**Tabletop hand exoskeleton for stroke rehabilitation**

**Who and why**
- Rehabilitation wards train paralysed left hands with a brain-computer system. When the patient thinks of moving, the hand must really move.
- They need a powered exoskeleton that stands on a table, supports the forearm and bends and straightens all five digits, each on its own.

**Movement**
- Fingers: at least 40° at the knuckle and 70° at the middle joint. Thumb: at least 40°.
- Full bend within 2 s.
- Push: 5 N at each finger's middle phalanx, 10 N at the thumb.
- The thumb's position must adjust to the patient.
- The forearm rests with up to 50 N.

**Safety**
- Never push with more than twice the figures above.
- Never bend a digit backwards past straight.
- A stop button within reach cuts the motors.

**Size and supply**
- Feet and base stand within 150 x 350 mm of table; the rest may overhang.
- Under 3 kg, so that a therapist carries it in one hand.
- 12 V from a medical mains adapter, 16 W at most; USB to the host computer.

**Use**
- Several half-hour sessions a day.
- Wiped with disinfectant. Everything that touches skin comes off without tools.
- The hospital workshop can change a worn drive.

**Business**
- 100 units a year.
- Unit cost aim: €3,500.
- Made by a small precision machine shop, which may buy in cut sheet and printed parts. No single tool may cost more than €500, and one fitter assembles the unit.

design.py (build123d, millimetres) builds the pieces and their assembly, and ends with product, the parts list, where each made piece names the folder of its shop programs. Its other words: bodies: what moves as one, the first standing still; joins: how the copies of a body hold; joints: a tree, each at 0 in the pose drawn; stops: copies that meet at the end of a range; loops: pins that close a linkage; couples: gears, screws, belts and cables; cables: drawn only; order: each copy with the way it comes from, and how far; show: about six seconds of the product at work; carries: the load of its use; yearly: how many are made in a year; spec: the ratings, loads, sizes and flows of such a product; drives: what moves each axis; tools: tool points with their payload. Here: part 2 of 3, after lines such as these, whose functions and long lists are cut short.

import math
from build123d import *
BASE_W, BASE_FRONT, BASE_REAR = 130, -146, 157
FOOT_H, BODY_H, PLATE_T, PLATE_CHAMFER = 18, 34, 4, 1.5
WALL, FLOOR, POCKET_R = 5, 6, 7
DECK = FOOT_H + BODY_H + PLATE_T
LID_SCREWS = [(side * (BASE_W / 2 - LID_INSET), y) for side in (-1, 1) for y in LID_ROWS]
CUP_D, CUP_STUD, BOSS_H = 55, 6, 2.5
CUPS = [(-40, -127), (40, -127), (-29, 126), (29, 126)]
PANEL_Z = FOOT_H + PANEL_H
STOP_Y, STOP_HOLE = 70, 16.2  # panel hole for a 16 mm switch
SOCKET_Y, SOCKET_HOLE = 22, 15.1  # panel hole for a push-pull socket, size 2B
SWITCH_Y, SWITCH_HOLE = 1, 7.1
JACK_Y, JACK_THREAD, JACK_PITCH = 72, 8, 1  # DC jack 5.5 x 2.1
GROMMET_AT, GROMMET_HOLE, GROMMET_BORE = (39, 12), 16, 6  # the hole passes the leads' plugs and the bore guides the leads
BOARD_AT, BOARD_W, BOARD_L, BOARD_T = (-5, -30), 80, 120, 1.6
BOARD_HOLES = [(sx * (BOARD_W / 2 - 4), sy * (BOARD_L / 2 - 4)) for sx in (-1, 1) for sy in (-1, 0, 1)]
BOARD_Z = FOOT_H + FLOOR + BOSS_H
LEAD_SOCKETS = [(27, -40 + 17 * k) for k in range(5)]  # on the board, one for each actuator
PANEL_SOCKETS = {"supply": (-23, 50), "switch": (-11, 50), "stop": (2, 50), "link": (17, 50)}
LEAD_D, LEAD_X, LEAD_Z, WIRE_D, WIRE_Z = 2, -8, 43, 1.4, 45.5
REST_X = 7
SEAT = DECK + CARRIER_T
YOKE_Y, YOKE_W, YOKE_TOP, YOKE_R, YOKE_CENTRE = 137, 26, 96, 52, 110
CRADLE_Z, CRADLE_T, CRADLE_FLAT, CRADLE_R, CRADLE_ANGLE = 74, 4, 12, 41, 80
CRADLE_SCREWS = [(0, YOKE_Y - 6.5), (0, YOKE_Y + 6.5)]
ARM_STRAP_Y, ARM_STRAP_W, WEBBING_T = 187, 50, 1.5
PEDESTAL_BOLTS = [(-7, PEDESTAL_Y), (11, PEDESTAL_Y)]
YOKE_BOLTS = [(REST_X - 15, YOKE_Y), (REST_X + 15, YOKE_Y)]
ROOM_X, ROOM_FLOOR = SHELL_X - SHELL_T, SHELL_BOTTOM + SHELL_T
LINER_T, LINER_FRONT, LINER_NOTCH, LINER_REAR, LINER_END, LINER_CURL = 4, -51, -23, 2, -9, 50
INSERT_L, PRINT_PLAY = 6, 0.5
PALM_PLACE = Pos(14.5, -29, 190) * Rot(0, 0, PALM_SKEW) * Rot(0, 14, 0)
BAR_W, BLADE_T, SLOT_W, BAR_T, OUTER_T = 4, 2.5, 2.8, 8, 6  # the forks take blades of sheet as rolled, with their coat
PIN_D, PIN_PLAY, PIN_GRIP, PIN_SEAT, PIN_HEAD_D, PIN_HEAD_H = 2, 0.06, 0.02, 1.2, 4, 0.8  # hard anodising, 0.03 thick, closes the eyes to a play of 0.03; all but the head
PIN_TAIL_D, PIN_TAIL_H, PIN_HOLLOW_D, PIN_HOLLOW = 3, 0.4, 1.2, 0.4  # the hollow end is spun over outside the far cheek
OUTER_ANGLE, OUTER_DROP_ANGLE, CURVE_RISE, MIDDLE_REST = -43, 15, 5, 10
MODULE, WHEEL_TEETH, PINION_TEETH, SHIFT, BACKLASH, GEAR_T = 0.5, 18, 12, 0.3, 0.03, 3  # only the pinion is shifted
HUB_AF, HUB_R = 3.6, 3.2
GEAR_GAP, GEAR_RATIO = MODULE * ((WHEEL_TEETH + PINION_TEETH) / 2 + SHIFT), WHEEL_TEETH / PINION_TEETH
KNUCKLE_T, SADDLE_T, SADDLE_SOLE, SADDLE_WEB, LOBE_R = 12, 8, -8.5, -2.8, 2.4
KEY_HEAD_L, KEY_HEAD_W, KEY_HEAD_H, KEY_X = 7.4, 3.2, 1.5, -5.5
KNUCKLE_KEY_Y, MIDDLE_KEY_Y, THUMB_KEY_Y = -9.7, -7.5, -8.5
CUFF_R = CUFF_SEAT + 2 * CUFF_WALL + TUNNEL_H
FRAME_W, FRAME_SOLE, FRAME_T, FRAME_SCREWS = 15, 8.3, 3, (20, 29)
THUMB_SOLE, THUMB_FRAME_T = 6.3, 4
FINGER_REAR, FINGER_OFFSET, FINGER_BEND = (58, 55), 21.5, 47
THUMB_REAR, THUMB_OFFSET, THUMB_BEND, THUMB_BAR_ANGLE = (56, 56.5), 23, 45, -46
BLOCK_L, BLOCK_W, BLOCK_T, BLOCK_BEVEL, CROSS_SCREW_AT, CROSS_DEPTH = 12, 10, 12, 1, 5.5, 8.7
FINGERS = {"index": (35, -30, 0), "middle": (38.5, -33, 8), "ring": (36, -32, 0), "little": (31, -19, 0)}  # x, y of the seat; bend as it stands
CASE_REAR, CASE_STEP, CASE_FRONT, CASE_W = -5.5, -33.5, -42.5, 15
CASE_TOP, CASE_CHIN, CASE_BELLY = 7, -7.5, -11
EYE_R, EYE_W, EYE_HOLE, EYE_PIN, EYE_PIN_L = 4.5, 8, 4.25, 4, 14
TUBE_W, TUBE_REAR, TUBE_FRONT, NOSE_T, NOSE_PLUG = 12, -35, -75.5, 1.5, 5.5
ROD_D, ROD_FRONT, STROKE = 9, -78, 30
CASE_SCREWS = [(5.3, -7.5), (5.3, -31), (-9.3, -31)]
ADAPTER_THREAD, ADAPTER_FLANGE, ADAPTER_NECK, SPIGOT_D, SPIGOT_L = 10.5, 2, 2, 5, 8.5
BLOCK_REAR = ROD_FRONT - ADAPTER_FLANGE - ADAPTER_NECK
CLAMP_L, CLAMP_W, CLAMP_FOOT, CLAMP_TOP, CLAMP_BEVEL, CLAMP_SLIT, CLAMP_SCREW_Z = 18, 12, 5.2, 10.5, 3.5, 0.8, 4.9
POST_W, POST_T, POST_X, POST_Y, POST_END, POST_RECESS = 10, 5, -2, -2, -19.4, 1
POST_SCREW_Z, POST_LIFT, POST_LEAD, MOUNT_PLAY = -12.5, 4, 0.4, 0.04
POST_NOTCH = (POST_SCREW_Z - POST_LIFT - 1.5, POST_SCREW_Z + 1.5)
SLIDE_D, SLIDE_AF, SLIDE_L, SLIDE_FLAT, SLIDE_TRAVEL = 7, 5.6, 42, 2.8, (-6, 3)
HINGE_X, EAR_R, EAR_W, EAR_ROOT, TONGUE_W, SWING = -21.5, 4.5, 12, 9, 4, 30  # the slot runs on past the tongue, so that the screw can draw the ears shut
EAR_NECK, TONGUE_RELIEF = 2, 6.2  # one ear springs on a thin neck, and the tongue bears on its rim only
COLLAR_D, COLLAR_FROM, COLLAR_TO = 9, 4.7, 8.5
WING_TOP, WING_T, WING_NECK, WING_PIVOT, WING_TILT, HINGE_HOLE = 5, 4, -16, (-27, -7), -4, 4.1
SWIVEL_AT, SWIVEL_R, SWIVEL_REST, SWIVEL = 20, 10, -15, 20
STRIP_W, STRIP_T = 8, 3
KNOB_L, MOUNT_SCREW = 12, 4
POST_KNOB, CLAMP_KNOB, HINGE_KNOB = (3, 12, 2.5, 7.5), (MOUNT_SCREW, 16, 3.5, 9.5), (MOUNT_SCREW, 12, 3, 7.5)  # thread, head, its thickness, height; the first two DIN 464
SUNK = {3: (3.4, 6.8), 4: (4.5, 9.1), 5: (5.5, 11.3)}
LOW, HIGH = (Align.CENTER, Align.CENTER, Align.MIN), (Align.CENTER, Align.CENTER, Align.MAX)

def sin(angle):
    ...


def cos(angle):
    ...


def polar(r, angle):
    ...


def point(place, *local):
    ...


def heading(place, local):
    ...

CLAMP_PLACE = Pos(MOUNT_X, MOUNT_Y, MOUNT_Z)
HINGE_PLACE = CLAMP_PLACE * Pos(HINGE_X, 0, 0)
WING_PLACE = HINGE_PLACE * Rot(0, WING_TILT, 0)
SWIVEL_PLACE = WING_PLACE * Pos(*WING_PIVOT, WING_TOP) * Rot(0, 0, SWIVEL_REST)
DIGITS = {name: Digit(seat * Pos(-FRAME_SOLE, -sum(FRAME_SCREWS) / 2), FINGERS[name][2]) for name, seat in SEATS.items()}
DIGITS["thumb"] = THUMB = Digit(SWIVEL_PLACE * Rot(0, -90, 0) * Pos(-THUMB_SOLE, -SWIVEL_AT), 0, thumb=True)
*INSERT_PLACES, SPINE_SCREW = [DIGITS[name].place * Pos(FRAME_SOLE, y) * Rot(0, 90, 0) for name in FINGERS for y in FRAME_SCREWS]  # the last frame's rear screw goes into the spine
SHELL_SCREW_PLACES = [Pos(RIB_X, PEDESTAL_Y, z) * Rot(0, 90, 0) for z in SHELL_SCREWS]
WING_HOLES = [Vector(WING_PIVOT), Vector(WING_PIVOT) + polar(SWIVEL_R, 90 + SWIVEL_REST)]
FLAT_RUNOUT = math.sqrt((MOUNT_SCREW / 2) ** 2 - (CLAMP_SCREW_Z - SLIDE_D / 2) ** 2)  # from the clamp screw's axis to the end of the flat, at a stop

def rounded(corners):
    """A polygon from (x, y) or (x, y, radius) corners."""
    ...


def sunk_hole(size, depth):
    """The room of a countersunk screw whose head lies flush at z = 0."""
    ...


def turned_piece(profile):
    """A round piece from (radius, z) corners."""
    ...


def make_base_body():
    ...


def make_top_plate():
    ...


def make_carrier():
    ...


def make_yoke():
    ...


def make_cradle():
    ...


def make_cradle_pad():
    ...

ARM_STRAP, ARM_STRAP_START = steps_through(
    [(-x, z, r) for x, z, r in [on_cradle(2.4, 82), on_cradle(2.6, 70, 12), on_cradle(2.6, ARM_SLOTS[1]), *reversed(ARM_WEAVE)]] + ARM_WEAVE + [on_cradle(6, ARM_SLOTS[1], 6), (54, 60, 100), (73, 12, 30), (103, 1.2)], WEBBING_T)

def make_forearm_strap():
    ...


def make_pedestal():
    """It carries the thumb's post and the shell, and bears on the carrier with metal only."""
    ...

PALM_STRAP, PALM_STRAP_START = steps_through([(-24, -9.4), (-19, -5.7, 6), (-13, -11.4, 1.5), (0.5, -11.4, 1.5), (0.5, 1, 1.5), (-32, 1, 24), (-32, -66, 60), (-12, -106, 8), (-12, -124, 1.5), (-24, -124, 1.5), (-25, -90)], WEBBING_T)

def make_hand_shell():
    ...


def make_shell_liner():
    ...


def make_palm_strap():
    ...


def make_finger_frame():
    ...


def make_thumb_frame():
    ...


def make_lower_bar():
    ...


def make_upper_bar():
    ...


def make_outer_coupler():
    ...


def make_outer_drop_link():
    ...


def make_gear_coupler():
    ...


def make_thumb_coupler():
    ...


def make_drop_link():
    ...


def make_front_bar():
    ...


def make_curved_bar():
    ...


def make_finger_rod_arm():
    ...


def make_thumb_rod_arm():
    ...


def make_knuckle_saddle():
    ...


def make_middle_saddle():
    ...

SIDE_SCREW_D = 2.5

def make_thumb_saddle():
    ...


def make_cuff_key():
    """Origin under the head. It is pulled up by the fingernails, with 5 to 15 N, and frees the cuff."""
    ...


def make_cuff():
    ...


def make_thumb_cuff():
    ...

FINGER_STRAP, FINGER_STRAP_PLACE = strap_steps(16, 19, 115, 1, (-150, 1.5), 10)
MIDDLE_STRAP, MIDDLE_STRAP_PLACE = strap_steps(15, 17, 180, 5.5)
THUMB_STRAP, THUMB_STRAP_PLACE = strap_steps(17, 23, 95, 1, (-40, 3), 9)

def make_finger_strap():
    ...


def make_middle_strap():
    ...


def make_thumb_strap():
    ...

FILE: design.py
# ================================================================ turned pieces and gears
def pin_profile(length, stem=None):
    """A rivet: tight and knurled under the head, free along the rest, and spun over at its hollow end. stem: how far that end stands out before."""
    free, tight, head, hollow, tail = (PIN_D - PIN_PLAY) / 2, (PIN_D + PIN_GRIP) / 2, PIN_HEAD_D / 2, PIN_HOLLOW_D / 2, PIN_TAIL_D / 2
    end = -length - (stem or PIN_TAIL_H)
    rim = [(free - 0.1, end), (free, end + 0.1)] if stem else [(tail - 0.2, end), (tail, end + 0.2), (tail, -length), (free, -length)]
    return [(0, PIN_HOLLOW + 0.2 - length), (hollow, PIN_HOLLOW - length), (hollow, end), *rim, (free, -PIN_SEAT - 0.1), (tight, -PIN_SEAT), (tight, 0), (head, 0), (head, PIN_HEAD_H - 0.3),
            (head - 0.3, PIN_HEAD_H), (0.5, PIN_HEAD_H), (0, PIN_HEAD_H - 0.5)]


def make_short_pin():
    return turned_piece(pin_profile(OUTER_T))


def make_pin():
    return turned_piece(pin_profile(BAR_T))


def make_long_pin():
    return turned_piece(pin_profile(KNUCKLE_T))


ADAPTER_END = ADAPTER_FLANGE + ADAPTER_NECK + SPIGOT_L
ADAPTER_PROFILE = [(0, -ADAPTER_THREAD), (3.3, -ADAPTER_THREAD), (4, 0.7 - ADAPTER_THREAD), (4, -1.5), (3.1, -1.5), (3.1, 0), (ROD_D / 2, 0), (ROD_D / 2, ADAPTER_FLANGE - 0.4),
                   (ROD_D / 2 - 0.4, ADAPTER_FLANGE), (3.25, ADAPTER_FLANGE), (3.25, ADAPTER_END - SPIGOT_L), (SPIGOT_D / 2 - 0.02, ADAPTER_END - SPIGOT_L),
                   (SPIGOT_D / 2 - 0.02, ADAPTER_END - 0.4), (SPIGOT_D / 2 - 0.42, ADAPTER_END), (0, ADAPTER_END)]
ADAPTER_CROSS = ADAPTER_END - SPIGOT_L + CROSS_SCREW_AT


def make_rod_adapter():
    with BuildPart() as part:
        add(turned_piece(ADAPTER_PROFILE))  # M8 into the actuator's rod
        with Locations((0, 0, ADAPTER_CROSS)):
            Cylinder(1.5, 2 * SPIGOT_D, rotation=(0, 90, 0), mode=Mode.SUBTRACT)
    return part.part


def tip_radius(teeth, shift):
    return MODULE * (teeth / 2 + 1 + shift)


def gear(teeth, shift):
    """Involute teeth of 20 degrees, the first one on +x, and a hexagon hub."""
    base, tip = MODULE * teeth / 2 * cos(20), tip_radius(teeth, shift)
    root = tip - 2.25 * MODULE

    def flank(r):
        involute = lambda a: math.tan(a) - a
        at_pitch = (math.pi / 2 + 2 * shift * math.tan(math.radians(20)) - BACKLASH / MODULE) / teeth
        return math.degrees(at_pitch + involute(math.radians(20)) - involute(math.acos(min(base / r, 1))))

    radii = [base + (tip - base) * k / 4 for k in range(5)]
    edges = []
    for a in (360 * k / teeth for k in range(teeth)):
        edges += [Edge.make_line(polar(root, a - flank(base)), polar(base, a - flank(base))), Edge.make_spline([polar(r, a - flank(r)) for r in radii]),
                  Edge.make_three_point_arc(*(polar(tip, a + s * flank(tip)) for s in (-1, 0, 1))), Edge.make_spline([polar(r, a + flank(r)) for r in reversed(radii)]),
                  Edge.make_line(polar(base, a + flank(base)), polar(root, a + flank(base))),
                  Edge.make_three_point_arc(*(polar(root, a + b) for b in (flank(base), 180 / teeth, 360 / teeth - flank(base))))]
    with BuildPart() as part:
        extrude(Face(Wire(edges)), GEAR_T, dir=(0, 0, 1))
        with BuildSketch(Plane.XY.offset(GEAR_T)):
            RegularPolygon((HUB_AF + PIN_GRIP) / 2, 6, major_radius=False)
        extrude(amount=BLADE_T)
        Cylinder(PIN_D / 2, GEAR_T + BLADE_T, align=LOW, mode=Mode.SUBTRACT)
    return part.part


def make_wheel():
    return gear(WHEEL_TEETH, 0)


def make_pinion():
    return gear(PINION_TEETH, SHIFT)


SIDE_SCREW_PROFILE = [(0, -SADDLE_T), (0.9, -SADDLE_T), (SIDE_SCREW_D / 2, 0.35 - SADDLE_T), (SIDE_SCREW_D / 2, -1.2), (0.95, -1.2), (0.95, 0), (1.8, 0), (1.8, 4.5), (2.75, 4.5), (2.75, 9.5), (2.35, 9.9), (0, 9.9)]


def make_side_screw():
    return turned_piece(SIDE_SCREW_PROFILE)


# ================================================================ thumb mount
def clamp_outline():
    """Seen along the bore."""
    side, near, far = CLAMP_W / 2, POST_Y - (POST_T - MOUNT_PLAY) / 2, POST_Y + (POST_T - MOUNT_PLAY) / 2
    return rounded([(near, POST_END), (far, POST_END), (far, -CLAMP_FOOT, 2.2), (side, -CLAMP_FOOT, 2.5), (side, CLAMP_TOP, 1), (-side, CLAMP_TOP, 1), (-side, -3, 3), (near, -CLAMP_FOOT, 3)])


POST_SIDES = (POST_X - (POST_W - MOUNT_PLAY) / 2, POST_X + (POST_W - MOUNT_PLAY) / 2)
BORE_R = 1.4  # the corners of the clamp's bore


def clamp_side():
    x, (far, near), (low, high), lead = CLAMP_L / 2, POST_SIDES, POST_NOTCH, POST_LEAD
    return rounded([(-x, -CLAMP_FOOT), (far, -CLAMP_FOOT), (far, POST_END + lead), (far + lead, POST_END), (near - lead, POST_END), (near, POST_END + lead), (near, low), (near - POST_RECESS, low),
                    (near - POST_RECESS, high), (near, high), (near, -CLAMP_FOOT), (x, -CLAMP_FOOT), (x, CLAMP_TOP - CLAMP_BEVEL), (x - CLAMP_BEVEL, CLAMP_TOP), (CLAMP_BEVEL - x, CLAMP_TOP), (-x, CLAMP_TOP - CLAMP_BEVEL)])


def make_thumb_clamp():
    with BuildPart() as part:
        with BuildSketch(Plane.YZ):
            add(clamp_outline())
            RectangleRounded(SLIDE_AF, SLIDE_D, BORE_R, mode=Mode.SUBTRACT)
            Rectangle(CLAMP_SLIT, CLAMP_TOP, align=(Align.CENTER, Align.MIN), mode=Mode.SUBTRACT)
        extrude(amount=CLAMP_L / 2, both=True)
        extrude(Plane.XZ * clamp_side(), CLAMP_W, both=True, mode=Mode.INTERSECT)
        with Locations((0, 0, CLAMP_SCREW_Z)):
            Cylinder(MOUNT_SCREW / 2, CLAMP_W, rotation=(90, 0, 0), align=LOW, mode=Mode.SUBTRACT)
            Cylinder(SUNK[MOUNT_SCREW][0] / 2, CLAMP_W, rotation=(90, 0, 0), align=HIGH, mode=Mode.SUBTRACT)
    return part.part


SLIDE_R = (SLIDE_D - MOUNT_PLAY) / 2
SLIDE_PROFILE = [(0, -EAR_R), (COLLAR_D / 2 - 1.5, -EAR_R), (COLLAR_D / 2, 1.5 - EAR_R), (COLLAR_D / 2, COLLAR_TO), (SLIDE_R, COLLAR_TO), (SLIDE_R, SLIDE_L - 0.9), (SLIDE_R - 0.9, SLIDE_L), (0, SLIDE_L)]
SLIDE_NOTCH = (-HINGE_X - SLIDE_TRAVEL[1] - FLAT_RUNOUT, -HINGE_X - SLIDE_TRAVEL[0] + FLAT_RUNOUT)


def make_thumb_rod():
    """Along x from the hinge. The clamp's jaws grip its two flats, so that it can't turn; the clamp's screw lies in its notch and stops it at both ends."""
    with BuildPart() as part:
        add(Rot(0, 90, 0) * turned_piece(SLIDE_PROFILE))
        for shoulder, across, way in ((COLLAR_FROM, TONGUE_W, Align.MAX), (COLLAR_TO, SLIDE_AF, Align.MIN)):
            with Locations(*[(shoulder, side * (across - MOUNT_PLAY + COLLAR_D) / 2) for side in (-1, 1)]):
                Box(SLIDE_L, COLLAR_D, COLLAR_D, align=(way, Align.CENTER, Align.CENTER), mode=Mode.SUBTRACT)
        with Locations((sum(SLIDE_NOTCH) / 2, 0, SLIDE_FLAT)):
            Box(SLIDE_NOTCH[1] - SLIDE_NOTCH[0], SLIDE_D, SLIDE_D, align=LOW, mode=Mode.SUBTRACT)
        for side in (-1, 1):
            with Locations(Pos(0, side * (TONGUE_W - MOUNT_PLAY) / 2) * Rot(-90 * side, 0, 0)):
                CounterSinkHole(HINGE_HOLE / 2, TONGUE_RELIEF / 2, TONGUE_W / 2, 90)
    return part.part


def wing_side():
    """The flanks of the ears meet the rod's collar at both ends of the swing."""
    corner, under = (COLLAR_FROM - EAR_R * sin(SWING)) / cos(SWING), WING_TOP - WING_T
    return rounded([(-40, WING_TOP), (WING_NECK - 2, WING_TOP), (-6, EAR_R), (corner, EAR_R), (COLLAR_FROM / cos(SWING), 0, 6), (corner, -EAR_R), (-5, -EAR_R), (WING_NECK, under), (-40, under)])


def wing_outline():
    ear, gap, nose = EAR_W / 2, TONGUE_W / 2, COLLAR_FROM - 0.3
    return rounded([(nose, -ear), (-7, -ear, 2), (-11, -14.5, 8), (-38, -18.5, 9), (-36, 8, 8), (-14, 8, 6), (-8, ear, 6), (nose, ear), (nose, gap), (-EAR_ROOT, gap, 1.7),
                    (-EAR_ROOT, EAR_NECK - ear, 1.7), (-EAR_R - 1, EAR_NECK - ear, 1.7), (1 - EAR_R, -gap), (nose, -gap)])


def make_thumb_wing():
    ear = EAR_W / 2
    with BuildPart() as part:
        extrude(Plane.XZ * wing_side(), 20, both=True)
        extrude(wing_outline(), 20, both=True, mode=Mode.INTERSECT)
        Cylinder(HINGE_HOLE / 2, ear, rotation=(90, 0, 0), align=LOW, mode=Mode.SUBTRACT)
        Cylinder(MOUNT_SCREW / 2, ear, rotation=(90, 0, 0), align=HIGH, mode=Mode.SUBTRACT)
        with Locations(*WING_HOLES):
            Cylinder(1.5, WING_TOP, align=LOW, mode=Mode.SUBTRACT)
    return part.part


def make_swivel_strip():
    with BuildPart() as part:
        with BuildSketch():
            with Locations((0, SWIVEL_R / 2)):
                SlotCenterToCenter(SWIVEL_R + 1, STRIP_W, rotation=90)
        extrude(amount=STRIP_T)
        with Locations((0, 0, STRIP_T), (0, SWIVEL_R, STRIP_T)):
            add(sunk_hole(3, STRIP_T), mode=Mode.SUBTRACT)
    return part.part


def make_control_board():
    with BuildPart() as part:
        with BuildSketch():
            Rectangle(BOARD_W, BOARD_L)
            with Locations(*BOARD_HOLES):
                Circle(1.6, mode=Mode.SUBTRACT)
        extrude(amount=BOARD_T)
    return part.part


# ================================================================ bought pieces
def make_actuator_case():
    with BuildPart() as part:
        with BuildSketch():
            add(rounded([(CASE_TOP, CASE_REAR), (CASE_BELLY, CASE_REAR), (CASE_BELLY, CASE_STEP + 1), (CASE_CHIN, CASE_STEP - 1), (CASE_CHIN, CASE_FRONT), (CASE_TOP, CASE_FRONT)]))
        extrude(amount=CASE_W / 2, both=True)
        chamfer(part.edges().group_by(Axis.Z)[0] + part.edges().group_by(Axis.Z)[-1], 0.4)
        with BuildSketch():
            Circle(EYE_R)
            Rectangle(2 * EYE_R, -CASE_REAR, align=(Align.CENTER, Align.MAX))
            Circle(EYE_HOLE / 2, mode=Mode.SUBTRACT)
        extrude(amount=EYE_W / 2, both=True)
        with Locations((0, TUBE_REAR)):
            Box(TUBE_W, 10, TUBE_W, align=(Align.CENTER, Align.MAX, Align.CENTER), mode=Mode.SUBTRACT)
        with Locations(*[(x, y, CASE_W / 2) for x, y in CASE_SCREWS]):
            Cylinder(1.25, 1, align=HIGH, mode=Mode.SUBTRACT)
    return part.part


NOSE_SCREW_Y = TUBE_FRONT + 3.5


def make_actuator_tube():
    with BuildPart() as part:
        with BuildSketch(Plane.XZ.offset(-TUBE_REAR)):
            RectangleRounded(TUBE_W, TUBE_W, 0.6)
            Rectangle(TUBE_W - 2, TUBE_W - 2, mode=Mode.SUBTRACT)
        extrude(amount=TUBE_REAR - TUBE_FRONT)
        with Locations((0, NOSE_SCREW_Y)):
            Cylinder(1.5, TUBE_W, mode=Mode.SUBTRACT)
    return part.part


def make_actuator_nose():
    with BuildPart() as part:
        with BuildSketch(Plane.XZ.offset(-TUBE_FRONT)):
            RectangleRounded(TUBE_W + 0.4, TUBE_W + 0.4, 0.8)
        extrude(amount=NOSE_T)
        with BuildSketch(Plane.XZ.offset(-TUBE_FRONT)):
            Rectangle(TUBE_W - 2, TUBE_W - 2)
        extrude(amount=-NOSE_PLUG)
        with Locations((0, NOSE_SCREW_Y)):
            Cylinder(1.5, TUBE_W)
            Cylinder(ROD_D / 2 + 0.04, 20, rotation=(90, 0, 0), mode=Mode.SUBTRACT)
    return part.part


def make_actuator_rod():
    nut = TUBE_FRONT + NOSE_PLUG + STROKE
    with BuildPart() as part:
        with BuildSketch(Plane.XZ.offset(-nut)):
            Circle(ROD_D / 2)
        extrude(amount=nut - ROD_FRONT)
        with BuildSketch(Plane.XZ.offset(-nut)):
            Rectangle(TUBE_W - 2.08, TUBE_W - 2.08)
        extrude(amount=nut - TUBE_REAR)
        with BuildSketch(Plane.XZ.offset(-ROD_FRONT)):
            Circle(4)
        extrude(amount=-ADAPTER_THREAD - 2, mode=Mode.SUBTRACT)
    return part.part


def make_actuator_screw():
    with BuildPart() as part:
        Cylinder(1.25, 1, align=HIGH)
        Box(1.4, 0.35, 1, mode=Mode.SUBTRACT)
        Box(0.35, 1.4, 1, mode=Mode.SUBTRACT)
    return part.part


def screw(profile, socket, top, depth):
    with BuildPart() as part:
        add(turned_piece(profile))
        with BuildSketch(Plane.XY.offset(top)):
            RegularPolygon(socket / 2, 6, major_radius=False)
        extrude(amount=-depth, mode=Mode.SUBTRACT)
    return part.part


def sunk_screw(size, length):
    head, r = 1.12 * size, size / 2
    return screw([(0, -length), (0.8 * r, -length), (r, 0.2 * r - length), (r, r - head), (head, 0), (0, 0)], {3: 2, 4: 2.5}[size], 0, 0.44 * size)


def cap_screw(size, length):
    head, r = {3: 2.75, 5: 4.25}[size], size / 2
    return screw([(0, -length), (0.8 * r, -length), (r, 0.2 * r - length), (r, 0), (head, 0), (head, 0.9 * size), (head - 0.1 * size, size), (0, size)], {3: 2.5, 5: 4}[size], size, size / 2)


def make_insert():
    return turned_piece([(1.5, -INSERT_L), (2, -INSERT_L), (2, 0), (1.5, 0)])


EYE_PIN_THREAD = 5.6


def make_rear_pin():
    """ISO 2342: a plain shank with a slot, and a short thread for the fork's lower cheek. Origin on the fork's underside."""
    plain, r = (EYE_PIN - 0.03) / 2, EYE_PIN / 2
    with BuildPart() as part:
        add(turned_piece([(0, 0), (r - 0.4, 0), (r, 0.4), (r, EYE_PIN_THREAD), (plain, EYE_PIN_THREAD), (plain, EYE_PIN_L - 0.3), (plain - 0.3, EYE_PIN_L), (0, EYE_PIN_L)]))
        with Locations((0, 0, EYE_PIN_L)):
            Box(EYE_PIN, 0.6, 1.3, align=HIGH, mode=Mode.SUBTRACT)
    return part.part


def knurled_screw(size, head, thick, high, socket=0):
    r, neck = size / 2, 0.75 * size
    with BuildPart() as part:
        add(turned_piece([(0, -KNOB_L), (r - 0.2, -KNOB_L), (r, 0.2 - KNOB_L), (r, 0), (size, 0), (size, 1.5), (neck, 2.2), (neck, high - thick - 1), (neck + 1, high - thick),
                          (head / 2, high - thick), (head / 2, high - 0.4), (head / 2 - 0.4, high), (0, high)]))
        with BuildSketch():
            with PolarLocations(head / 2, 2 * head):
                Rectangle(0.4, 0.4, rotation=45)
        extrude(amount=high, mode=Mode.SUBTRACT)
        if socket:
            with BuildSketch(Plane.XY.offset(high)):
                RegularPolygon(socket / 2, 6, major_radius=False)
            extrude(amount=-thick, mode=Mode.SUBTRACT)
    return part.part


def make_knurled_screw():
    return knurled_screw(*POST_KNOB)


def make_clamp_screw():
    return knurled_screw(*CLAMP_KNOB)


def make_hinge_screw():
    return knurled_screw(*HINGE_KNOB, socket=3)


def make_suction_cup():
    r = CUP_D / 2
    return turned_piece([(0, 4 - FOOT_H), (r - 12, 3 - FOOT_H, 40), (r - 3, -FOOT_H), (r, -FOOT_H), (r, 1.5 - FOOT_H), (r - 10, 9 - FOOT_H, 30), (11, -4, 3), (10, 0), (3, 0), (3, CUP_STUD), (0, CUP_STUD)])


def make_stop_body():
    return turned_piece([(0, -30), (7.5, -30), (7.5, -12), (8, -12), (8, 0), (9.5, 0), (9.5, 8, 1), (0, 8)])


def make_stop_head():
    return turned_piece([(0, 8), (9, 8), (11.5, 13, 1), (11.5, 19, 1.5), (6, 20.2, 20), (0, 20.2)])


def panel_nut(thread, across, height=3):
    with BuildPart() as part:
        with BuildSketch():
            RegularPolygon(across / 2, 6, major_radius=False)
            Circle(thread / 2, mode=Mode.SUBTRACT)
        extrude(amount=height)
    return part.part


def make_link_socket():
    return turned_piece([(0, -22), (6, -22), (6, -15), (7.5, -15), (7.5, 0), (9, 0), (9, 1.3), (8.5, 1.8), (6, 1.8), (6, -10), (0, -10)])


def make_link_plug():
    return turned_piece([(0, -10), (6, -10), (6, 1.8), (7.3, 1.8), (7.5, 3), (7.5, 20), (7, 20.5), (7.5, 21), (7.5, 27), (7, 27.5), (7, 29), (7.5, 29.5), (7.5, 40), (6.8, 43), (0, 43)])


def make_plug_boot():
    return turned_piece([(0, 43), (7, 43), (7, 46), (3.6, 77), (3, 77), (3, 74), (0, 74)])


def make_host_plug():
    return turned_piece([(0, 0), (3.6, 0), (7, 14), (7, 40), (5.5, 40), (5.5, 48), (0, 48)])


def make_power_switch():
    with BuildPart() as part:
        add(turned_piece([(0, -14), (4.75, -14), (4.75, -WALL), (3.5, -WALL), (3.5, 3), (2, 3), (2, 8, 0.5), (0, 8)]))
        with Locations((-2, 0, -14), (2, 0, -14)):
            Box(2, 0.6, 5.1, align=HIGH)
    return part.part


def make_supply_jack():
    return turned_piece([(0, -13), (3.25, -13), (3.25, -8), (4, -8), (4, 0), (5, 0), (5, 2), (2.75, 2), (2.75, -7), (0, -7)])


def make_supply_plug():
    return turned_piece([(0, -7), (2.75, -7), (2.75, 2), (4.5, 2), (4.5, 18), (2.6, 30), (0, 30)])


def make_supply_coupling():
    return turned_piece([(0, 0), (2.6, 0), (5.5, 12), (5.5, 36), (2.75, 36), (2.75, 27), (0, 27)])


def make_ferrite():
    return turned_piece([(0, -18), (4, -18), (4, -15), (8.5, -15, 2), (8.5, 15, 2), (4, 15), (4, 18), (0, 18)])


def make_grommet():
    r, bore = GROMMET_HOLE / 2, GROMMET_BORE / 2
    return turned_piece([(bore, -PLATE_T - 1.5), (r + 1.5, -PLATE_T - 1.5, 0.7), (r + 1.5, -PLATE_T), (r, -PLATE_T), (r, 0), (r + 1.5, 0), (r + 1.5, 1.5, 0.7), (bore, 1.5)])


SOCKET_H, SUPPLY_HEADER_H = 8, 9.8


def board_socket(poles):
    """A JST PH header with its keyed plug."""
    with BuildPart() as part:
        Box(2 * poles + 1.9, 4.5, SOCKET_H - 2, align=LOW)
        Box(2 * poles + 1.4, 3.6, SOCKET_H, align=LOW)
    return part.part


def make_supply_header():
    """A JST XH header with its keyed plug, which fits no other header on the board."""
    with BuildPart() as part:
        Box(7.4, 5.75, 7, align=LOW)
        Box(5.7, 4.1, SUPPLY_HEADER_H, align=LOW)
    return part.part


# ================================================================ places
HAND = [DIGITS[name] for name in FINGERS]
ALL = list(DIGITS.values())
NEAR_WALL = lambda y: Pos(BASE_W / 2, y, PANEL_Z) * Rot(0, 90, 0)
FAR_WALL = Pos(-BASE_W / 2, JACK_Y, PANEL_Z) * Rot(0, -90, 0)
BOARD_PLACE = Pos(*BOARD_AT, BOARD_Z)
HOST_PLACE = Pos(10, 236, 7) * Rot(0, -90, 0)
FERRITE_PLACE = Pos(-156, -50, 8.5) * Rot(90, -25, 0)
COUPLING_PLACE = Pos(-76, -214, 5.5) * Rot(90, 32, 0)
PIVOT_PINS = {  # which pin stands at which pivot
    "Short pin": [(d, pivot, OUTER_T) for d in HAND for pivot in "JKL"],
    "Pin": [(d, pivot, BAR_T) for d in ALL for pivot in ("ABCDEFG" if d.thumb else "ABCDEMN")],
    "Long pin": [(d, pivot, KNUCKLE_T) for d in HAND for pivot in "FGHI"],
}


def pin_places(kind):
    return [d.at(pivot, z=length / 2) for d, pivot, length in PIVOT_PINS[kind]]


if __name__ == "__main__":
    lid_screw, frame_screw, screw_m4, bolt_m5, board_screw = sunk_screw(3, 10), sunk_screw(3, 8), sunk_screw(4, 14), cap_screw(5, 20), cap_screw(3, 6)
    cup, insert, rear_pin, swivel_screw = make_suction_cup(), make_insert(), make_rear_pin(), sunk_screw(3, 12)
    case, tube, nose, rod, case_screw = make_actuator_case(), make_actuator_tube(), make_actuator_nose(), make_actuator_rod(), make_actuator_screw()
    frame, adapter, arm, lower_bar, upper_bar = make_finger_frame(), make_rod_adapter(), make_finger_rod_arm(), make_lower_bar(), make_upper_bar()
    coupler, drop_link, knuckle_saddle, wheel, pinion = make_gear_coupler(), make_drop_link(), make_knuckle_saddle(), make_wheel(), make_pinion()
    front_bar, curved_bar, outer_coupler, outer_drop_link, middle_saddle = make_front_bar(), make_curved_bar(), make_outer_coupler(), make_outer_drop_link(), make_middle_saddle()
    short_pin, pin, long_pin = make_short_pin(), make_pin(), make_long_pin()
    finger_cuff, key, strap, middle_strap = make_cuff(), make_cuff_key(), make_finger_strap(), make_middle_strap()
    lead_socket, pair_socket = board_socket(5), board_socket(2)
    gear_z = -BLADE_T / 2 - GEAR_T
    assembly = Compound(children=[
        Pos(0, 0, FOOT_H) * make_base_body(),  # Base body-1
        Pos(0, 0, DECK - PLATE_T) * make_top_plate(),  # Top plate-1
        *[Pos(x, y, DECK) * lid_screw for x, y in LID_SCREWS],  # Sunk screw M3x10
        *[Pos(x, y, FOOT_H) * cup for x, y in CUPS],  # Suction cup
        BOARD_PLACE * make_control_board(),  # Control board-1
        *[BOARD_PLACE * Pos(x, y, BOARD_T) * board_screw for x, y in BOARD_HOLES],  # Board screw
        *[BOARD_PLACE * Pos(x, y, BOARD_T) * Rot(0, 0, 90) * lead_socket for x, y in LEAD_SOCKETS],  # Lead socket
        BOARD_PLACE * Pos(*PANEL_SOCKETS["stop"], BOARD_T) * pair_socket,  # Pair socket-1
        BOARD_PLACE * Pos(*PANEL_SOCKETS["switch"], BOARD_T) * board_socket(4),  # Switch header-1
        BOARD_PLACE * Pos(*PANEL_SOCKETS["supply"], BOARD_T) * make_supply_header(),  # Supply header-1
        BOARD_PLACE * Pos(*PANEL_SOCKETS["link"], BOARD_T) * board_socket(3),  # Link header-1
        NEAR_WALL(STOP_Y) * make_stop_body(),  # Stop button-1
        NEAR_WALL(STOP_Y) * make_stop_head(),  # Stop button head-1
        NEAR_WALL(STOP_Y) * Pos(0, 0, -WALL - 3) * panel_nut(16, 19),  # Stop button nut-1
        NEAR_WALL(SOCKET_Y) * make_link_socket(),  # Link socket-1
        NEAR_WALL(SOCKET_Y) * Pos(0, 0, -WALL - 3) * panel_nut(15, 17),  # Link socket nut-1
        NEAR_WALL(SOCKET_Y) * make_link_plug(),  # Link plug-1
        NEAR_WALL(SOCKET_Y) * make_plug_boot(),  # Plug boot-1
        HOST_PLACE * make_host_plug(),  # Host plug-1
        NEAR_WALL(SWITCH_Y) * make_power_switch(),  # Power switch-1
        NEAR_WALL(SWITCH_Y) * panel_nut(7, 10, 2),  # Power switch nut-1
        FAR_WALL * make_supply_jack(),  # Supply jack-1
        FAR_WALL * make_supply_plug(),  # Supply plug-1
        FERRITE_PLACE * make_ferrite(),  # Ferrite sleeve-1
        COUPLING_PLACE * make_supply_coupling(),  # Supply coupling-1
        Pos(*GROMMET_AT, DECK) * make_grommet(),  # Grommet-1
        Pos(0, 0, DECK) * make_carrier(),  # Carrier-1
        Location() * make_pedestal(),  # Pedestal-1
        Pos(REST_X, YOKE_Y, SEAT) * make_yoke(),  # Yoke-1
        *[Pos(x, y, DECK - PLATE_T) * Rot(180, 0, 0) * bolt_m5 for x, y in PEDESTAL_BOLTS + YOKE_BOLTS],  # Carrier bolt
        Pos(REST_X, 0, CRADLE_Z) * make_cradle(),  # Cradle-1
        *[Pos(REST_X + x, y, CRADLE_Z + CRADLE_T) * screw_m4 for x, y in CRADLE_SCREWS],  # Sunk screw M4x14
        Pos(REST_X, 0, CRADLE_Z + CRADLE_T) * make_cradle_pad(),  # Cradle pad-1
        Pos(REST_X, ARM_STRAP_Y, 0) * ARM_STRAP_START * make_forearm_strap(),  # Forearm strap-1
        Location() * make_hand_shell(),  # Hand shell-1
        Pos(LINER_END, 0, ROOM_FLOOR) * make_shell_liner(),  # Shell liner-1
        PALM_PLACE * Rot(0, 0, 90) * PALM_STRAP_START * make_palm_strap(),  # Palm strap-1
        *[place * insert for place in INSERT_PLACES],  # Insert
        *[d.place * frame for d in HAND],  # Finger frame
        *[place * Pos(0, 0, FRAME_T) * frame_screw for place in INSERT_PLACES],  # Sunk screw M3x8
        SPINE_SCREW * Pos(0, 0, FRAME_T) * lid_screw,  # Sunk screw M3x10-9
        *[d.case * case for d in ALL],  # Actuator case
        *[d.case * tube for d in ALL],  # Actuator tube

        *[d.case * nose for d in ALL],  # Actuator nose
        *[d.case * Pos(x, y, CASE_W / 2) * case_screw for d in ALL for x, y in CASE_SCREWS],  # Actuator screw
        *[d.rod * rod for d in ALL],  # Actuator rod
        *[d.at("P", z=-FRAME_W / 2) * rear_pin for d in ALL],  # Rear pin
        *[d.rod * Pos(0, ROD_FRONT) * Rot(90, 0, 0) * adapter for d in ALL],  # Rod adapter
        *[d.rod * Pos(BLOCK_W / 2, BLOCK_REAR - CROSS_SCREW_AT) * Rot(0, 90, 0) * frame_screw for d in ALL],  # Sunk screw M3x8
        *[place * frame_screw for place in SHELL_SCREW_PLACES],  # Sunk screw M3x8
        *[d.at("E", d.swivel) * arm for d in HAND],  # Finger rod arm
        *[d.at("A", d.bar) * lower_bar for d in ALL],  # Lower bar
        *[d.at("B", d.bar) * upper_bar for d in ALL],  # Upper bar
        *[d.at("F") * coupler for d in HAND],  # Gear coupler
        *[d.at("G") * drop_link for d in ALL],  # Drop link
        *[d.at("G", -d.bend) * knuckle_saddle for d in HAND],  # Knuckle saddle
        *[d.at("F", 0, gear_z) * wheel for d in HAND],  # Wheel
        *[d.at("I", d.outer - OUTER_ANGLE, gear_z) * pinion for d in HAND],  # Pinion
        *[d.at("H", d.outer) * front_bar for d in HAND],  # Front bar
        *[d.at("I", d.outer) * curved_bar for d in HAND],  # Curved bar
        *[d.at("M", d.outer_drop) * outer_coupler for d in HAND],  # Outer coupler
        *[d.at("N", d.outer_drop) * outer_drop_link for d in HAND],  # Outer drop link
        *[d.at("N", d.middle) * middle_saddle for d in HAND],  # Middle saddle
        *[place * short_pin for place in pin_places("Short pin")],  # Short pin
        *[place * pin for place in pin_places("Pin")],  # Pin
        *[place * long_pin for place in pin_places("Long pin")],  # Long pin
        *[place * finger_cuff for d in HAND for place in d.cuffs],  # Cuff
        *[place * Pos(KEY_X - SADDLE_SOLE, 0, t / 2) * key for d in HAND for place, t in zip(d.cuffs, (KNUCKLE_T, SADDLE_T))],  # Cuff key
        *[d.cuffs[0] * FINGER_STRAP_PLACE * strap for d in HAND],  # Finger strap
        *[d.cuffs[1] * MIDDLE_STRAP_PLACE * middle_strap for d in HAND],  # Middle strap
        CLAMP_PLACE * make_thumb_clamp(),  # Thumb clamp-1
        HINGE_PLACE * make_thumb_rod(),  # Thumb rod-1
        WING_PLACE * make_thumb_wing(),  # Thumb wing-1
        CLAMP_PLACE * Pos(POST_SIDES[1] - POST_RECESS + KNOB_L, POST_Y, POST_SCREW_Z) * Rot(0, 90, 0) * make_knurled_screw(),  # Knurled screw-1
        CLAMP_PLACE * Pos(0, CLAMP_W / 2, CLAMP_SCREW_Z) * Rot(-90, 0, 0) * make_clamp_screw(),  # Clamp screw-1
        WING_PLACE * Pos(0, -EAR_W / 2, 0) * Rot(90, 0, 0) * make_hinge_screw(),  # Hinge screw-1
        THUMB.place * make_thumb_frame(),  # Thumb frame-1
        SWIVEL_PLACE * Pos(0, 0, THUMB_FRAME_T) * make_swivel_strip(),  # Swivel strip-1
        *[SWIVEL_PLACE * Pos(0, y, THUMB_FRAME_T + STRIP_T) * swivel_screw for y in (0, SWIVEL_R)],  # Sunk screw M3x12
        THUMB.at("E", THUMB.swivel) * make_thumb_rod_arm(),  # Thumb rod arm-1
        THUMB.at("F") * make_thumb_coupler(),  # Thumb coupler-1
        THUMB.at("G") * make_thumb_saddle(),  # Thumb saddle-1
        THUMB.at("G") * Pos(KEY_X, THUMB_KEY_Y, -SADDLE_T / 2) * Rot(180, 0, 0) * make_side_screw(),  # Side screw-1
        THUMB.cuffs[0] * make_thumb_cuff(),  # Thumb cuff-1
        THUMB.cuffs[0] * Rot(180, 0, 0) * THUMB_STRAP_PLACE * make_thumb_strap(),  # Thumb strap-1
    ])


# ================================================================ product
def copies(piece, count, first=1):
    return [f"{piece}-{n}" for n in range(first, first + count)]


def pin_at(digit, pivot):
    return next(f"{kind}-{n}" for kind, pins in PIVOT_PINS.items() for n, (d, p, _) in enumerate(pins, 1) if d is digit and p == pivot)


def made(material, finish, *names):
    return {name: {"folder": name.lower().replace(" ", "_"), "material": material, "finish": finish} for name in names}


def thread(male, d, pitch, start, end):
    return {"male": male, "d": d, "pitch": pitch, "from": list(start), "to": list(end)}


SOFT_ALLOY, HARD_ALLOY, STAINLESS, SATIN = "aluminium 6061-T6", "aluminium 7075-T6", "stainless steel 303", "anodised aluminium"
ACTUATOR = "micro linear actuator L12, 30 mm stroke, 100:1, 12 V 0.25 A, with potentiometer"
STOP_BUTTON = "emergency stop switch, 16 mm, latching, normally closed, 24 V 3 A"
LINK_PLUG = "push-pull plug, size 2B, with bend relief"


def knob(name, sizes, grams):
    return {"bought": name, "material": STAINLESS, "finish": "stainless steel", "grams": grams, "threads": [thread(True, sizes[0], {3: 0.5, 4: 0.7}[sizes[0]], (0, 0, 0), (0, 0, -KNOB_L))]}


pieces = {
    **made(SOFT_ALLOY, SATIN, "Base body", "Top plate", "Pedestal", "Yoke", "Finger frame", "Swivel strip"),
    **made(HARD_ALLOY, SATIN, "Finger rod arm", "Thumb rod arm", "Lower bar", "Upper bar", "Gear coupler", "Thumb coupler", "Drop link", "Knuckle saddle", "Front bar", "Curved bar",
           "Outer coupler", "Outer drop link", "Middle saddle", "Thumb saddle", "Thumb frame", "Thumb clamp", "Thumb rod", "Thumb wing", "Cuff key"),
    **made("stainless steel 304", "stainless steel", *PIVOT_PINS),
    **made(STAINLESS, "stainless steel", "Side screw"),
    **made("stainless steel 420", "stainless steel", "Wheel", "Pinion"),  # hardened to 50 HRC
    **made("fabric", "black fabric", "Forearm strap", "Palm strap", "Finger strap", "Middle strap", "Thumb strap"),  # webbing and tape with hook-and-loop faces
    **made("brass C360", "brass", "Rod adapter"),
    **made(SOFT_ALLOY, "dark grey anodised aluminium", "Carrier"),
    **made("ABS", "white plastic", "Cradle"),
    **made("foam", "black fabric", "Cradle pad", "Shell liner"),  # the foam comes faced with fabric
    **made("PA12", "white paint", "Hand shell"),
    **made("PA12", "black plastic", "Cuff", "Thumb cuff"),
    **made("FR4", "green", "Control board"),
    "Actuator case": {"bought": ACTUATOR, "material": "PA6-GF30", "finish": "#26282c plastic", "grams": 23},
    "Actuator tube": {"bought": ACTUATOR, "material": SOFT_ALLOY, "finish": SATIN, "grams": 4.7},
    "Actuator nose": {"bought": ACTUATOR, "material": "PA6-GF30", "finish": "black plastic", "grams": 0.5},
    "Actuator screw": {"bought": ACTUATOR, "material": "stainless steel 304", "finish": "stainless steel", "grams": 0.035},
    "Actuator rod": {"bought": ACTUATOR, "material": SOFT_ALLOY, "finish": SATIN, "grams": 5.5, "threads": [thread(False, 8, 1.25, (0, ROD_FRONT, 0), (0, ROD_FRONT + ADAPTER_THREAD + 2, 0))]},
    "Rear pin": {"bought": "headless screw with shank ISO 2342 M4x14", "material": STAINLESS, "finish": "stainless steel", "grams": 1.3, "threads": [thread(True, EYE_PIN, 0.7, (0, 0, 0), (0, 0, EYE_PIN_THREAD))]},
    "Sunk screw M3x8": {"bought": "ISO10642 M3x8", "finish": "stainless steel"},
    "Sunk screw M3x10": {"bought": "ISO10642 M3x10", "finish": "stainless steel"},
    "Sunk screw M3x12": {"bought": "ISO10642 M3x12", "finish": "stainless steel"},
    "Sunk screw M4x14": {"bought": "ISO10642 M4x14", "finish": "stainless steel"},
    "Carrier bolt": {"bought": "ISO4762 M5x20"},
    "Board screw": {"bought": "ISO4762 M3x6"},
    "Insert": {"bought": "INSERT M3x6"},
    "Knurled screw": knob("knurled thumb screw DIN 464 M3x12", POST_KNOB, 3.7),
    "Clamp screw": knob("knurled thumb screw DIN 464 M4x12", CLAMP_KNOB, 8),
    "Hinge screw": knob("knurled thumb screw M4x12 with hexagon socket", HINGE_KNOB, 4.8),  # set by hand, then drawn to 2 N m with a key: the swing then holds 3 N m
    "Suction cup": {"bought": "suction cup foot 55 mm with M6x6 stud", "material": "rubber NBR", "finish": "black rubber", "grams": 16, "threads": [thread(True, 6, 1, (0, 0, 0), (0, 0, CUP_STUD))]},
    "Stop button": {"bought": STOP_BUTTON, "material": "PA6", "finish": "black plastic", "grams": 12, "threads": [thread(True, 16, 1, (0, 0, 0), (0, 0, -12))]},
    "Stop button head": {"bought": STOP_BUTTON, "material": "PC", "finish": "#d8202c plastic", "grams": 4},
    "Stop button nut": {"bought": "panel nut M16x1", "material": "PA6", "finish": "black plastic", "grams": 1, "threads": [thread(False, 16, 1, (0, 0, 0), (0, 0, 3))]},
    "Link socket": {"bought": "push-pull panel socket, size 2B, 3 poles", "material": "brass C360", "finish": "chrome", "grams": 15, "threads": [thread(True, 15, 1, (0, 0, 0), (0, 0, -15))]},
    "Link socket nut": {"bought": "panel nut M15x1", "material": "brass C360", "finish": "nickel", "grams": 2, "threads": [thread(False, 15, 1, (0, 0, 0), (0, 0, 3))]},
    "Link plug": {"bought": LINK_PLUG, "material": "brass C360", "finish": "chrome", "grams": 30},
    "Plug boot": {"bought": LINK_PLUG, "material": "TPU", "finish": "black rubber", "grams": 3},
    "Host plug": {"bought": "USB plug with isolated RS-485 converter", "material": "PVC", "finish": "black plastic", "grams": 10},
    "Power switch": {"bought": "latching push-button switch with M7 bush, 24 V 3 A", "material": "brass C360", "finish": "nickel", "grams": 4, "threads": [thread(True, 7, 0.75, (0, 0, -WALL), (0, 0, 3))]},
    "Power switch nut": {"bought": "panel nut M7x0.75", "material": "brass C360", "finish": "nickel", "grams": 0.8, "threads": [thread(False, 7, 0.75, (0, 0, 0), (0, 0, 2))]},
    "Supply jack": {"bought": "JACK 5.5x2.1"},
    "Supply plug": {"bought": "DC plug 5.5x2.1, 12 V 3 A", "material": "PVC", "finish": "black plastic", "grams": 4},
    "Supply coupling": {"bought": "in-line DC socket 5.5x2.1 for a medical mains adapter, 12 V 3 A", "material": "PVC", "finish": "black plastic", "grams": 5},
    "Ferrite sleeve": {"bought": "moulded ferrite sleeve 17 x 30", "material": "PVC", "finish": "black plastic", "grams": 18},
    "Grommet": {"bought": "split rubber grommet 16 x 4, bore 6", "material": "rubber EPDM", "finish": "black rubber", "grams": 1.7},
    "Lead socket": {"bought": "JST PH header with plug, 5 poles, 2 A", "material": "PA6", "finish": "white plastic", "grams": 0.5},
    "Pair socket": {"bought": "JST PH header with plug, 2 poles, 2 A", "material": "PA6", "finish": "white plastic", "grams": 0.3},
    "Switch header": {"bought": "JST PH header with plug, 4 poles, 2 A", "material": "PA6", "finish": "white plastic", "grams": 0.4},  # only its inner poles are wired
    "Supply header": {"bought": "JST XH header with plug, 2 poles, 3 A", "material": "PA6", "finish": "white plastic", "grams": 0.4},
    "Link header": {"bought": "JST PH header with plug, 3 poles, 2 A", "material": "PA6", "finish": "white plastic", "grams": 0.4},
}
pieces |= {name: pieces[name] | {"set": True} for name in PIVOT_PINS}
pieces["Rod adapter"]["threads"] = [thread(True, 8, 1.25, (0, 0, -1.5), (0, 0, -ADAPTER_THREAD))]
pieces["Side screw"]["threads"] = [thread(True, SIDE_SCREW_D, 0.45, (0, 0, -1.2), (0, 0, -SADDLE_T))]
pieces["Thumb saddle"]["threads"] = [thread(False, SIDE_SCREW_D, 0.45, (KEY_X, THUMB_KEY_Y, -SADDLE_T / 2), (KEY_X, THUMB_KEY_Y, SADDLE_T / 2))]

bodies = {"base": [], "thumb post": ["Thumb clamp-1", "Clamp screw-1"], "thumb slide": ["Thumb rod-1"],
          "thumb wing": ["Thumb wing-1", "Hinge screw-1", "Swivel strip-1", *copies("Sunk screw M3x12", 2)], "thumb frame": ["Thumb frame-1", "Rear pin-5"]}
joins = [
    ["Cradle pad-1", "Cradle-1", "glue"], ["Shell liner-1", "Hand shell-1", "glue"],  # only their hook tape is stuck on: pad and liner peel off it for washing
    ["Forearm strap-1", "Cradle-1", "tie"], ["Palm strap-1", "Hand shell-1", "tie"],  # looped through the slots and closed by their hooks, so that they come out for washing
    ["Link plug-1", "Link socket-1", "press"],  # held by its own latch, which lets go when the sleeve is pulled
    ["Supply plug-1", "Supply jack-1", "press"],  # held by the jack's contact spring
    *[[name, "Hand shell-1", "press"] for name in copies("Insert", len(INSERT_PLACES))],  # knurled, and melted in with a hot tip
    *[[name, "Control board-1", "solder"] for name in (*copies("Lead socket", 5), "Pair socket-1", "Switch header-1", "Supply header-1", "Link header-1")],
]
joints = [
    {"name": "thumb post", "type": "slide", "on": "base", "moves": "thumb post", "at": point(CLAMP_PLACE, 0, POST_Y, POST_SCREW_Z), "axis": [0, 0, 1], "range": [0, POST_LIFT],
     "holds_by": ["Knurled screw-1", "Thumb clamp-1"]},
    {"name": "thumb slide", "type": "slide", "on": "thumb post", "moves": "thumb slide", "at": point(CLAMP_PLACE), "axis": [1, 0, 0], "range": list(SLIDE_TRAVEL),
     "holds_by": ["Thumb clamp-1", "Thumb rod-1"]},
    {"name": "thumb swing", "type": "hinge", "on": "thumb slide", "moves": "thumb wing", "at": point(HINGE_PLACE), "axis": [0, 1, 0], "range": [-SWING - WING_TILT, SWING - WING_TILT],
     "holds_by": ["Thumb wing-1", "Thumb rod-1"]},
    {"name": "thumb swivel", "type": "hinge", "on": "thumb wing", "moves": "thumb frame", "at": point(SWIVEL_PLACE), "axis": heading(SWIVEL_PLACE, (0, 0, 1)), "range": [-SWIVEL, SWIVEL],
     "holds_by": ["Swivel strip-1", "Thumb frame-1"]},
]
stops = [{"joint": joint["name"], "at": limit, "between": pair} for joint, pair in zip(joints, (["Knurled screw-1", "Thumb clamp-1"], ["Clamp screw-1", "Thumb rod-1"],
         ["Thumb wing-1", "Thumb rod-1"], ["Sunk screw M3x12-2", "Thumb frame-1"])) for limit in joint["range"]]
loops, couples, drives, tools, linkage_steps = [], [], [], [], {}
FRAME_SCREW_NAMES = [*copies("Sunk screw M3x8", len(INSERT_PLACES)), "Sunk screw M3x10-9"]


def put(names, way=None, travel=20, **more):
    return {"put": [names] if isinstance(names, str) else names, **({"from": list(way), "travel": travel} if way else {}), **more}


for n, (name, d) in enumerate(DIGITS.items(), 1):
    kind = "Thumb" if d.thumb else "Finger"
    own = lambda piece: f"{piece}-{1 if piece.startswith('Thumb') else n}"
    pins = lambda pivots: [pin_at(d, p) for p in pivots]
    root, up = ("thumb frame" if d.thumb else "base"), heading(d.place, (0, 0, 1))
    down = [-v for v in up]
    link, seat = own("Thumb coupler" if d.thumb else "Gear coupler"), own("Thumb saddle" if d.thumb else "Knuckle saddle")
    actuator = [own("Actuator case"), own("Actuator tube"), own("Actuator nose"), *copies("Actuator screw", 3, 3 * n - 2)]
    first = ["Thumb cuff-1", "Side screw-1", "Thumb strap-1"] if d.thumb else [f"Cuff-{2 * n - 1}", f"Cuff key-{2 * n - 1}", own("Finger strap")]
    second = [f"Cuff-{2 * n}", f"Cuff key-{2 * n}", own("Middle strap")]
    parts = {"actuator": actuator, "rod": [own("Actuator rod"), own("Rod adapter"), own(f"{kind} rod arm"), f"Sunk screw M3x8-{len(INSERT_PLACES) + n}"],
             "lower bar": [own("Lower bar"), *pins("ACD")], "upper bar": [own("Upper bar"), *pins("BE")], "drop link": [own("Drop link")],
             "saddle": [seat, *pins("FG" if d.thumb else "FGHI"), *first], "coupler": [link] + [own("Wheel")] * (not d.thumb)}
    tree = [(None, "actuator", "P"), (None, "lower bar", "A"), (None, "upper bar", "B"), ("lower bar", "drop link", "C"), ("drop link", "saddle", "G"), ("saddle", "coupler", "F")]
    closing = [("lower bar", "coupler", "D"), ("upper bar", "coupler", "E"), ("upper bar", "rod", "E")]
    if not d.thumb:
        parts |= {"curved bar": [own("Curved bar"), own("Pinion")], "front bar": [own("Front bar")], "outer coupler": [own("Outer coupler"), *pins("KL")],
                  "outer drop link": [own("Outer drop link"), *pins("J")], "outer saddle": [own("Middle saddle"), *pins("MN"), *second]}
        tree += [("saddle", "curved bar", "I"), ("saddle", "front bar", "H"), ("curved bar", "outer coupler", "L"), ("front bar", "outer drop link", "J"), ("outer coupler", "outer saddle", "M")]
        closing += [("front bar", "outer coupler", "K"), ("outer drop link", "outer saddle", "N")]
        couples.append({"follows": f"{name} curved bar", "drive": f"{name} coupler", "ratio": -GEAR_RATIO, "between": [own("Pinion"), own("Wheel")]})
        joins += [[own("Wheel"), link, "press"], [own("Pinion"), own("Curved bar"), "press"]]  # the hexagon carries the torque, and the saddle's cheeks keep the pair together
        joins += [[first[1], seat, "press"], [second[1], own("Middle saddle"), "press"]]  # by the spring of the key's legs
    bodies |= {f"{name} {part}": members for part, members in parts.items()}
    joints += [{"name": f"{name} {part}", "type": "hinge", "on": f"{name} {on}" if on else root, "moves": f"{name} {part}", "at": point(d.at(pivot)), "axis": up} for on, part, pivot in tree]
    joints.append({"name": name, "type": "slide", "on": f"{name} actuator", "moves": f"{name} rod", "at": point(d.case, 0, TUBE_FRONT, 0), "axis": d.way(d.swivel - 90),
                   "range": [round(d.stroke(0), 2), round(d.stroke(THUMB_BEND if d.thumb else FINGER_BEND), 2)]})
    loops += [{"between": [f"{name} {a}", f"{name} {b}"], "at": point(d.at(pivot)), "axis": up} for a, b, pivot in closing]
    joins += [[member, members[0], "stake"] for members in parts.values() for member in members if member.partition("-")[0] in PIVOT_PINS]
    joins += [[band_name, holder, "tie"] for holder, _, band_name in (first, second)[: len(d.cuffs)]]  # threaded through the cuff, and closed on itself by its hooks
    stops.append({"joint": name, "at": joints[-1]["range"][1], "between": [own("Upper bar"), own(f"{kind} frame")]})  # the other end is the actuator's own
    drives.append({"joint": name, "by": [own("Actuator tube"), own("Actuator rod")], "rated": 31, "peak": 42, "speed": 13})  # the actuator's own figures; the board cuts the peak short
    tools.append({"on": (first if d.thumb else second)[0], "at": point(d.cuffs[-1], -CUFF_R, 0, 0), "payload_kg": 1 if d.thumb else 0.5})

    # Each digit's unit is riveted together on the bench, from the saddle to the frame, with PTFE grease in every eye and on the gears. The tails are spun to a stop, so that the forks stay free.
    # The adapter is turned until its cross hole lines up; it, the cross screw and the rear pin are set in threadlocker.
    # Each unit comes off alone by its two screws: with the cross screw out and the linkage bent, the actuator swings outward on its rear pin and bares them.
    steps = [put(seat)]
    if d.thumb:
        steps += [put(link, d.way(0)), put(pins("F"), up)]
    else:
        for gear_name, bar, pivot, angle in (("Wheel", link, "F", 0), ("Pinion", own("Curved bar"), "I", -90 - d.bend)):
            steps += [{"group": f"{name} {gear_name.lower()}", "steps": [put(bar), put(own(gear_name), down, 8)]},
                      put(f"@{name} {gear_name.lower()}", d.way(angle), 25), put(pins(pivot), up)]
        steps += [put(own("Front bar"), d.way(d.outer)), put(pins("H"), up), put(own("Outer drop link"), d.way(d.outer_drop + 180)), put(pins("J"), up),
                  put(own("Outer coupler"), d.way(d.outer_drop + 180), 25), put(pins("KL"), up), put(own("Middle saddle"), d.way(d.outer_drop + 180)), put(pins("MN"), up),
                  put(second[0], d.way(d.middle + 180), 10), put(second[1], up), put(second[2], in_place="threaded")]
    steps += [put(own("Drop link"), d.way(0)), put(pins("G"), up), put(first[0], d.way(180 - d.bend), 10), put(first[1], down if d.thumb else up), put(first[2], in_place="threaded"),
              put(own("Lower bar"), d.way(d.bar + 180), 25), put(pins("CD"), up), put(own(f"{kind} rod arm"), d.way(d.bar), 10), put(own("Upper bar"), d.way(d.bar + 180), 10), put(pins("E"), up),
              {"group": f"{name} drive", "steps": [put([*actuator, own("Actuator rod")]), put(own("Rod adapter"), d.way(d.swivel - 90), 14)]},
              put(f"@{name} drive", d.way(d.swivel + 90), 12), put(parts["rod"][3], d.way(d.swivel), 12),
              put(own(f"{kind} frame"), d.way(90), 25), put(pins("AB"), up), put(own("Rear pin"), up)]
    linkage_steps[name] = {"group": f"{name} linkage", "steps": steps}

UP, DOWN, NEAR, FAR = (0, 0, 1), (0, 0, -1), (1, 0, 0), (-1, 0, 0)
WING_UP = heading(SWIVEL_PLACE, UP)
order = [
    put("Base body-1"), put(copies("Suction cup", 4), DOWN),
    {"group": "board", "steps": [put("Control board-1"), put([*copies("Lead socket", 5), "Pair socket-1", "Switch header-1", "Supply header-1", "Link header-1"], UP)]},
    put("@board", UP, 45), put(copies("Board screw", len(BOARD_HOLES)), UP, 40),
    put(["Stop button-1", "Stop button head-1"], NEAR, 35), put("Stop button nut-1", FAR, 28), put("Link socket-1", NEAR, 28), put("Link socket nut-1", FAR, 20),
    put("Power switch-1", FAR, 15), put("Power switch nut-1", NEAR), put("Supply jack-1", FAR),
    # The hand unit is built on the top plate; the screws of its shell, frames and rod arms are set in threadlocker. Its leads are plugged in before the plate goes down.
    {"group": "deck", "steps": [
        put("Top plate-1"), put("Carrier-1", UP), put(["Pedestal-1", "Yoke-1"], UP), put(copies("Carrier bolt", 4), DOWN, 25),
        {"group": "shell", "steps": [put("Hand shell-1"), *[put(f"Insert-{k}", heading(place, UP)) for k, place in enumerate(INSERT_PLACES, 1)], put("Palm strap-1", in_place="threaded")]},
        put("@shell", NEAR, 80), put(copies("Sunk screw M3x8", 2, len(INSERT_PLACES) + len(DIGITS) + 1), NEAR, 12), put("Shell liner-1", (0, 1, 0), 65),
        *[step for k, name in reversed(list(enumerate(FINGERS))) for step in
          (linkage_steps[name], put(f"@{name} linkage", DIGITS[name].way(0), 60), put(FRAME_SCREW_NAMES[2 * k : 2 * k + 2], DIGITS[name].way(0), 12))],
        {"group": "thumb unit", "steps": [
            put("Thumb wing-1"), linkage_steps["thumb"], put("@thumb linkage", WING_UP), put("Swivel strip-1", WING_UP), put(copies("Sunk screw M3x12", 2), WING_UP, 14),
            put("Thumb rod-1", NEAR), put("Hinge screw-1", (0, -1, 0)), put("Thumb clamp-1", NEAR, 35), put("Clamp screw-1", (0, 1, 0))]},
        put("@thumb unit", UP, 25), put("Knurled screw-1", NEAR), put("Grommet-1", UP)]},
    put("@deck", UP, 30), put(copies("Sunk screw M3x10", 8), UP, 12),
    put("Cradle-1", UP, 50), put(copies("Sunk screw M4x14", 2), UP), put("Cradle pad-1", UP, 50), put("Forearm strap-1", in_place="threaded"),
    put(["Link plug-1", "Plug boot-1"], NEAR), put("Host plug-1", UP), put("Supply plug-1", FAR), put(["Ferrite sleeve-1", "Supply coupling-1"], UP),
]


def cable(d, finish, *stations):
    """A station is a place on the base, or (body, place, direction); without a direction it follows its neighbours."""
    stations = [s if isinstance(s[0], str) else ("base", s, None) for s in stations]
    places = [Vector(*s[1]) for s in stations]
    ways = [Vector(*s[2]) if s[2] else (places[k + 1] - places[k]).normalized() + (places[k] - places[k - 1]).normalized() for k, s in enumerate(stations)]
    return {"d": d, "finish": finish, "through": [[s[0], list(place), list(way.normalized())] for s, place, way in zip(stations, places, ways)]}


def end(place, *local, way=UP, body="base"):
    return body, point(place, *local), heading(place, way)


def into_socket(at, pole=0, height=SOCKET_H):
    return end(BOARD_PLACE, at[0] + pole, at[1], BOARD_T + height, way=DOWN)


def actuator_lead(k, name):
    """Out under the rear eye, along the back of the frame, down beside the shell and through the grommet.

    Inside the base it makes a loop, so that the top plate can be raised to reach the plugs.
    """
    d, (x, y) = DIGITS[name], THUMB_REAR if name == "thumb" else FINGER_REAR
    frame = "thumb frame" if d.thumb else "base"
    hole = Vector(GROMMET_AT) + polar((GROMMET_BORE - LEAD_D) / 2, 72 * k + 90)
    socket, lane = Vector(BOARD_AT) + Vector(LEAD_SOCKETS[k]), 2.5 * k - 12
    turn = min(20, (hole.Y - socket.Y) / 2)
    start = [end(d.case, LEAD_X, CASE_REAR, 0, way=(0, 1, 0), body=f"{name} actuator"), end(d.place, x - 17, y + 9, 0, way=FAR, body=frame)]
    if d.thumb:
        run = [end(d.place, 14, y - 4, 0, way=(-1, -0.7, 0), body=frame), end(d.place, 3, y - 17, -11, way=(-0.3, -0.3, -1), body=frame), (14, 13, 192), (27, 13, 172), ("base", (hole.X, hole.Y + 2, 130), DOWN)]
    else:
        run = [end(d.place, 21, y + 9 + 2 * (3 - k), -12, way=(-0.5, 0, -1))]
    inside = [("base", (hole.X, hole.Y, DECK + 4), DOWN), ("base", (hole.X, hole.Y, DECK - PLATE_T - 1.5), DOWN),
              ("base", (hole.X - 8, hole.Y, LEAD_Z), FAR), ("base", (lane + turn, hole.Y, LEAD_Z), FAR), ("base", (lane, hole.Y - turn, LEAD_Z), (0, -1, 0)),
              ("base", (lane + turn, socket.Y, LEAD_Z), NEAR), ("base", (socket.X - 7, socket.Y, LEAD_Z), NEAR), into_socket(LEAD_SOCKETS[k])]
    return cable(LEAD_D, "white plastic" if d.thumb else "black rubber", *start, *run, *inside)


def panel_wires(place, depth, socket, *through, colours=("black", "red"), height=SOCKET_H):
    return [cable(WIRE_D, f"{colour} plastic", end(place, 2 * side, 0, -depth, way=DOWN), *[(x, y + side, WIRE_Z + side) for x, y in through], into_socket(PANEL_SOCKETS[socket], side, height))
            for side, colour in zip(range(1 - len(colours), len(colours), 2), colours)]
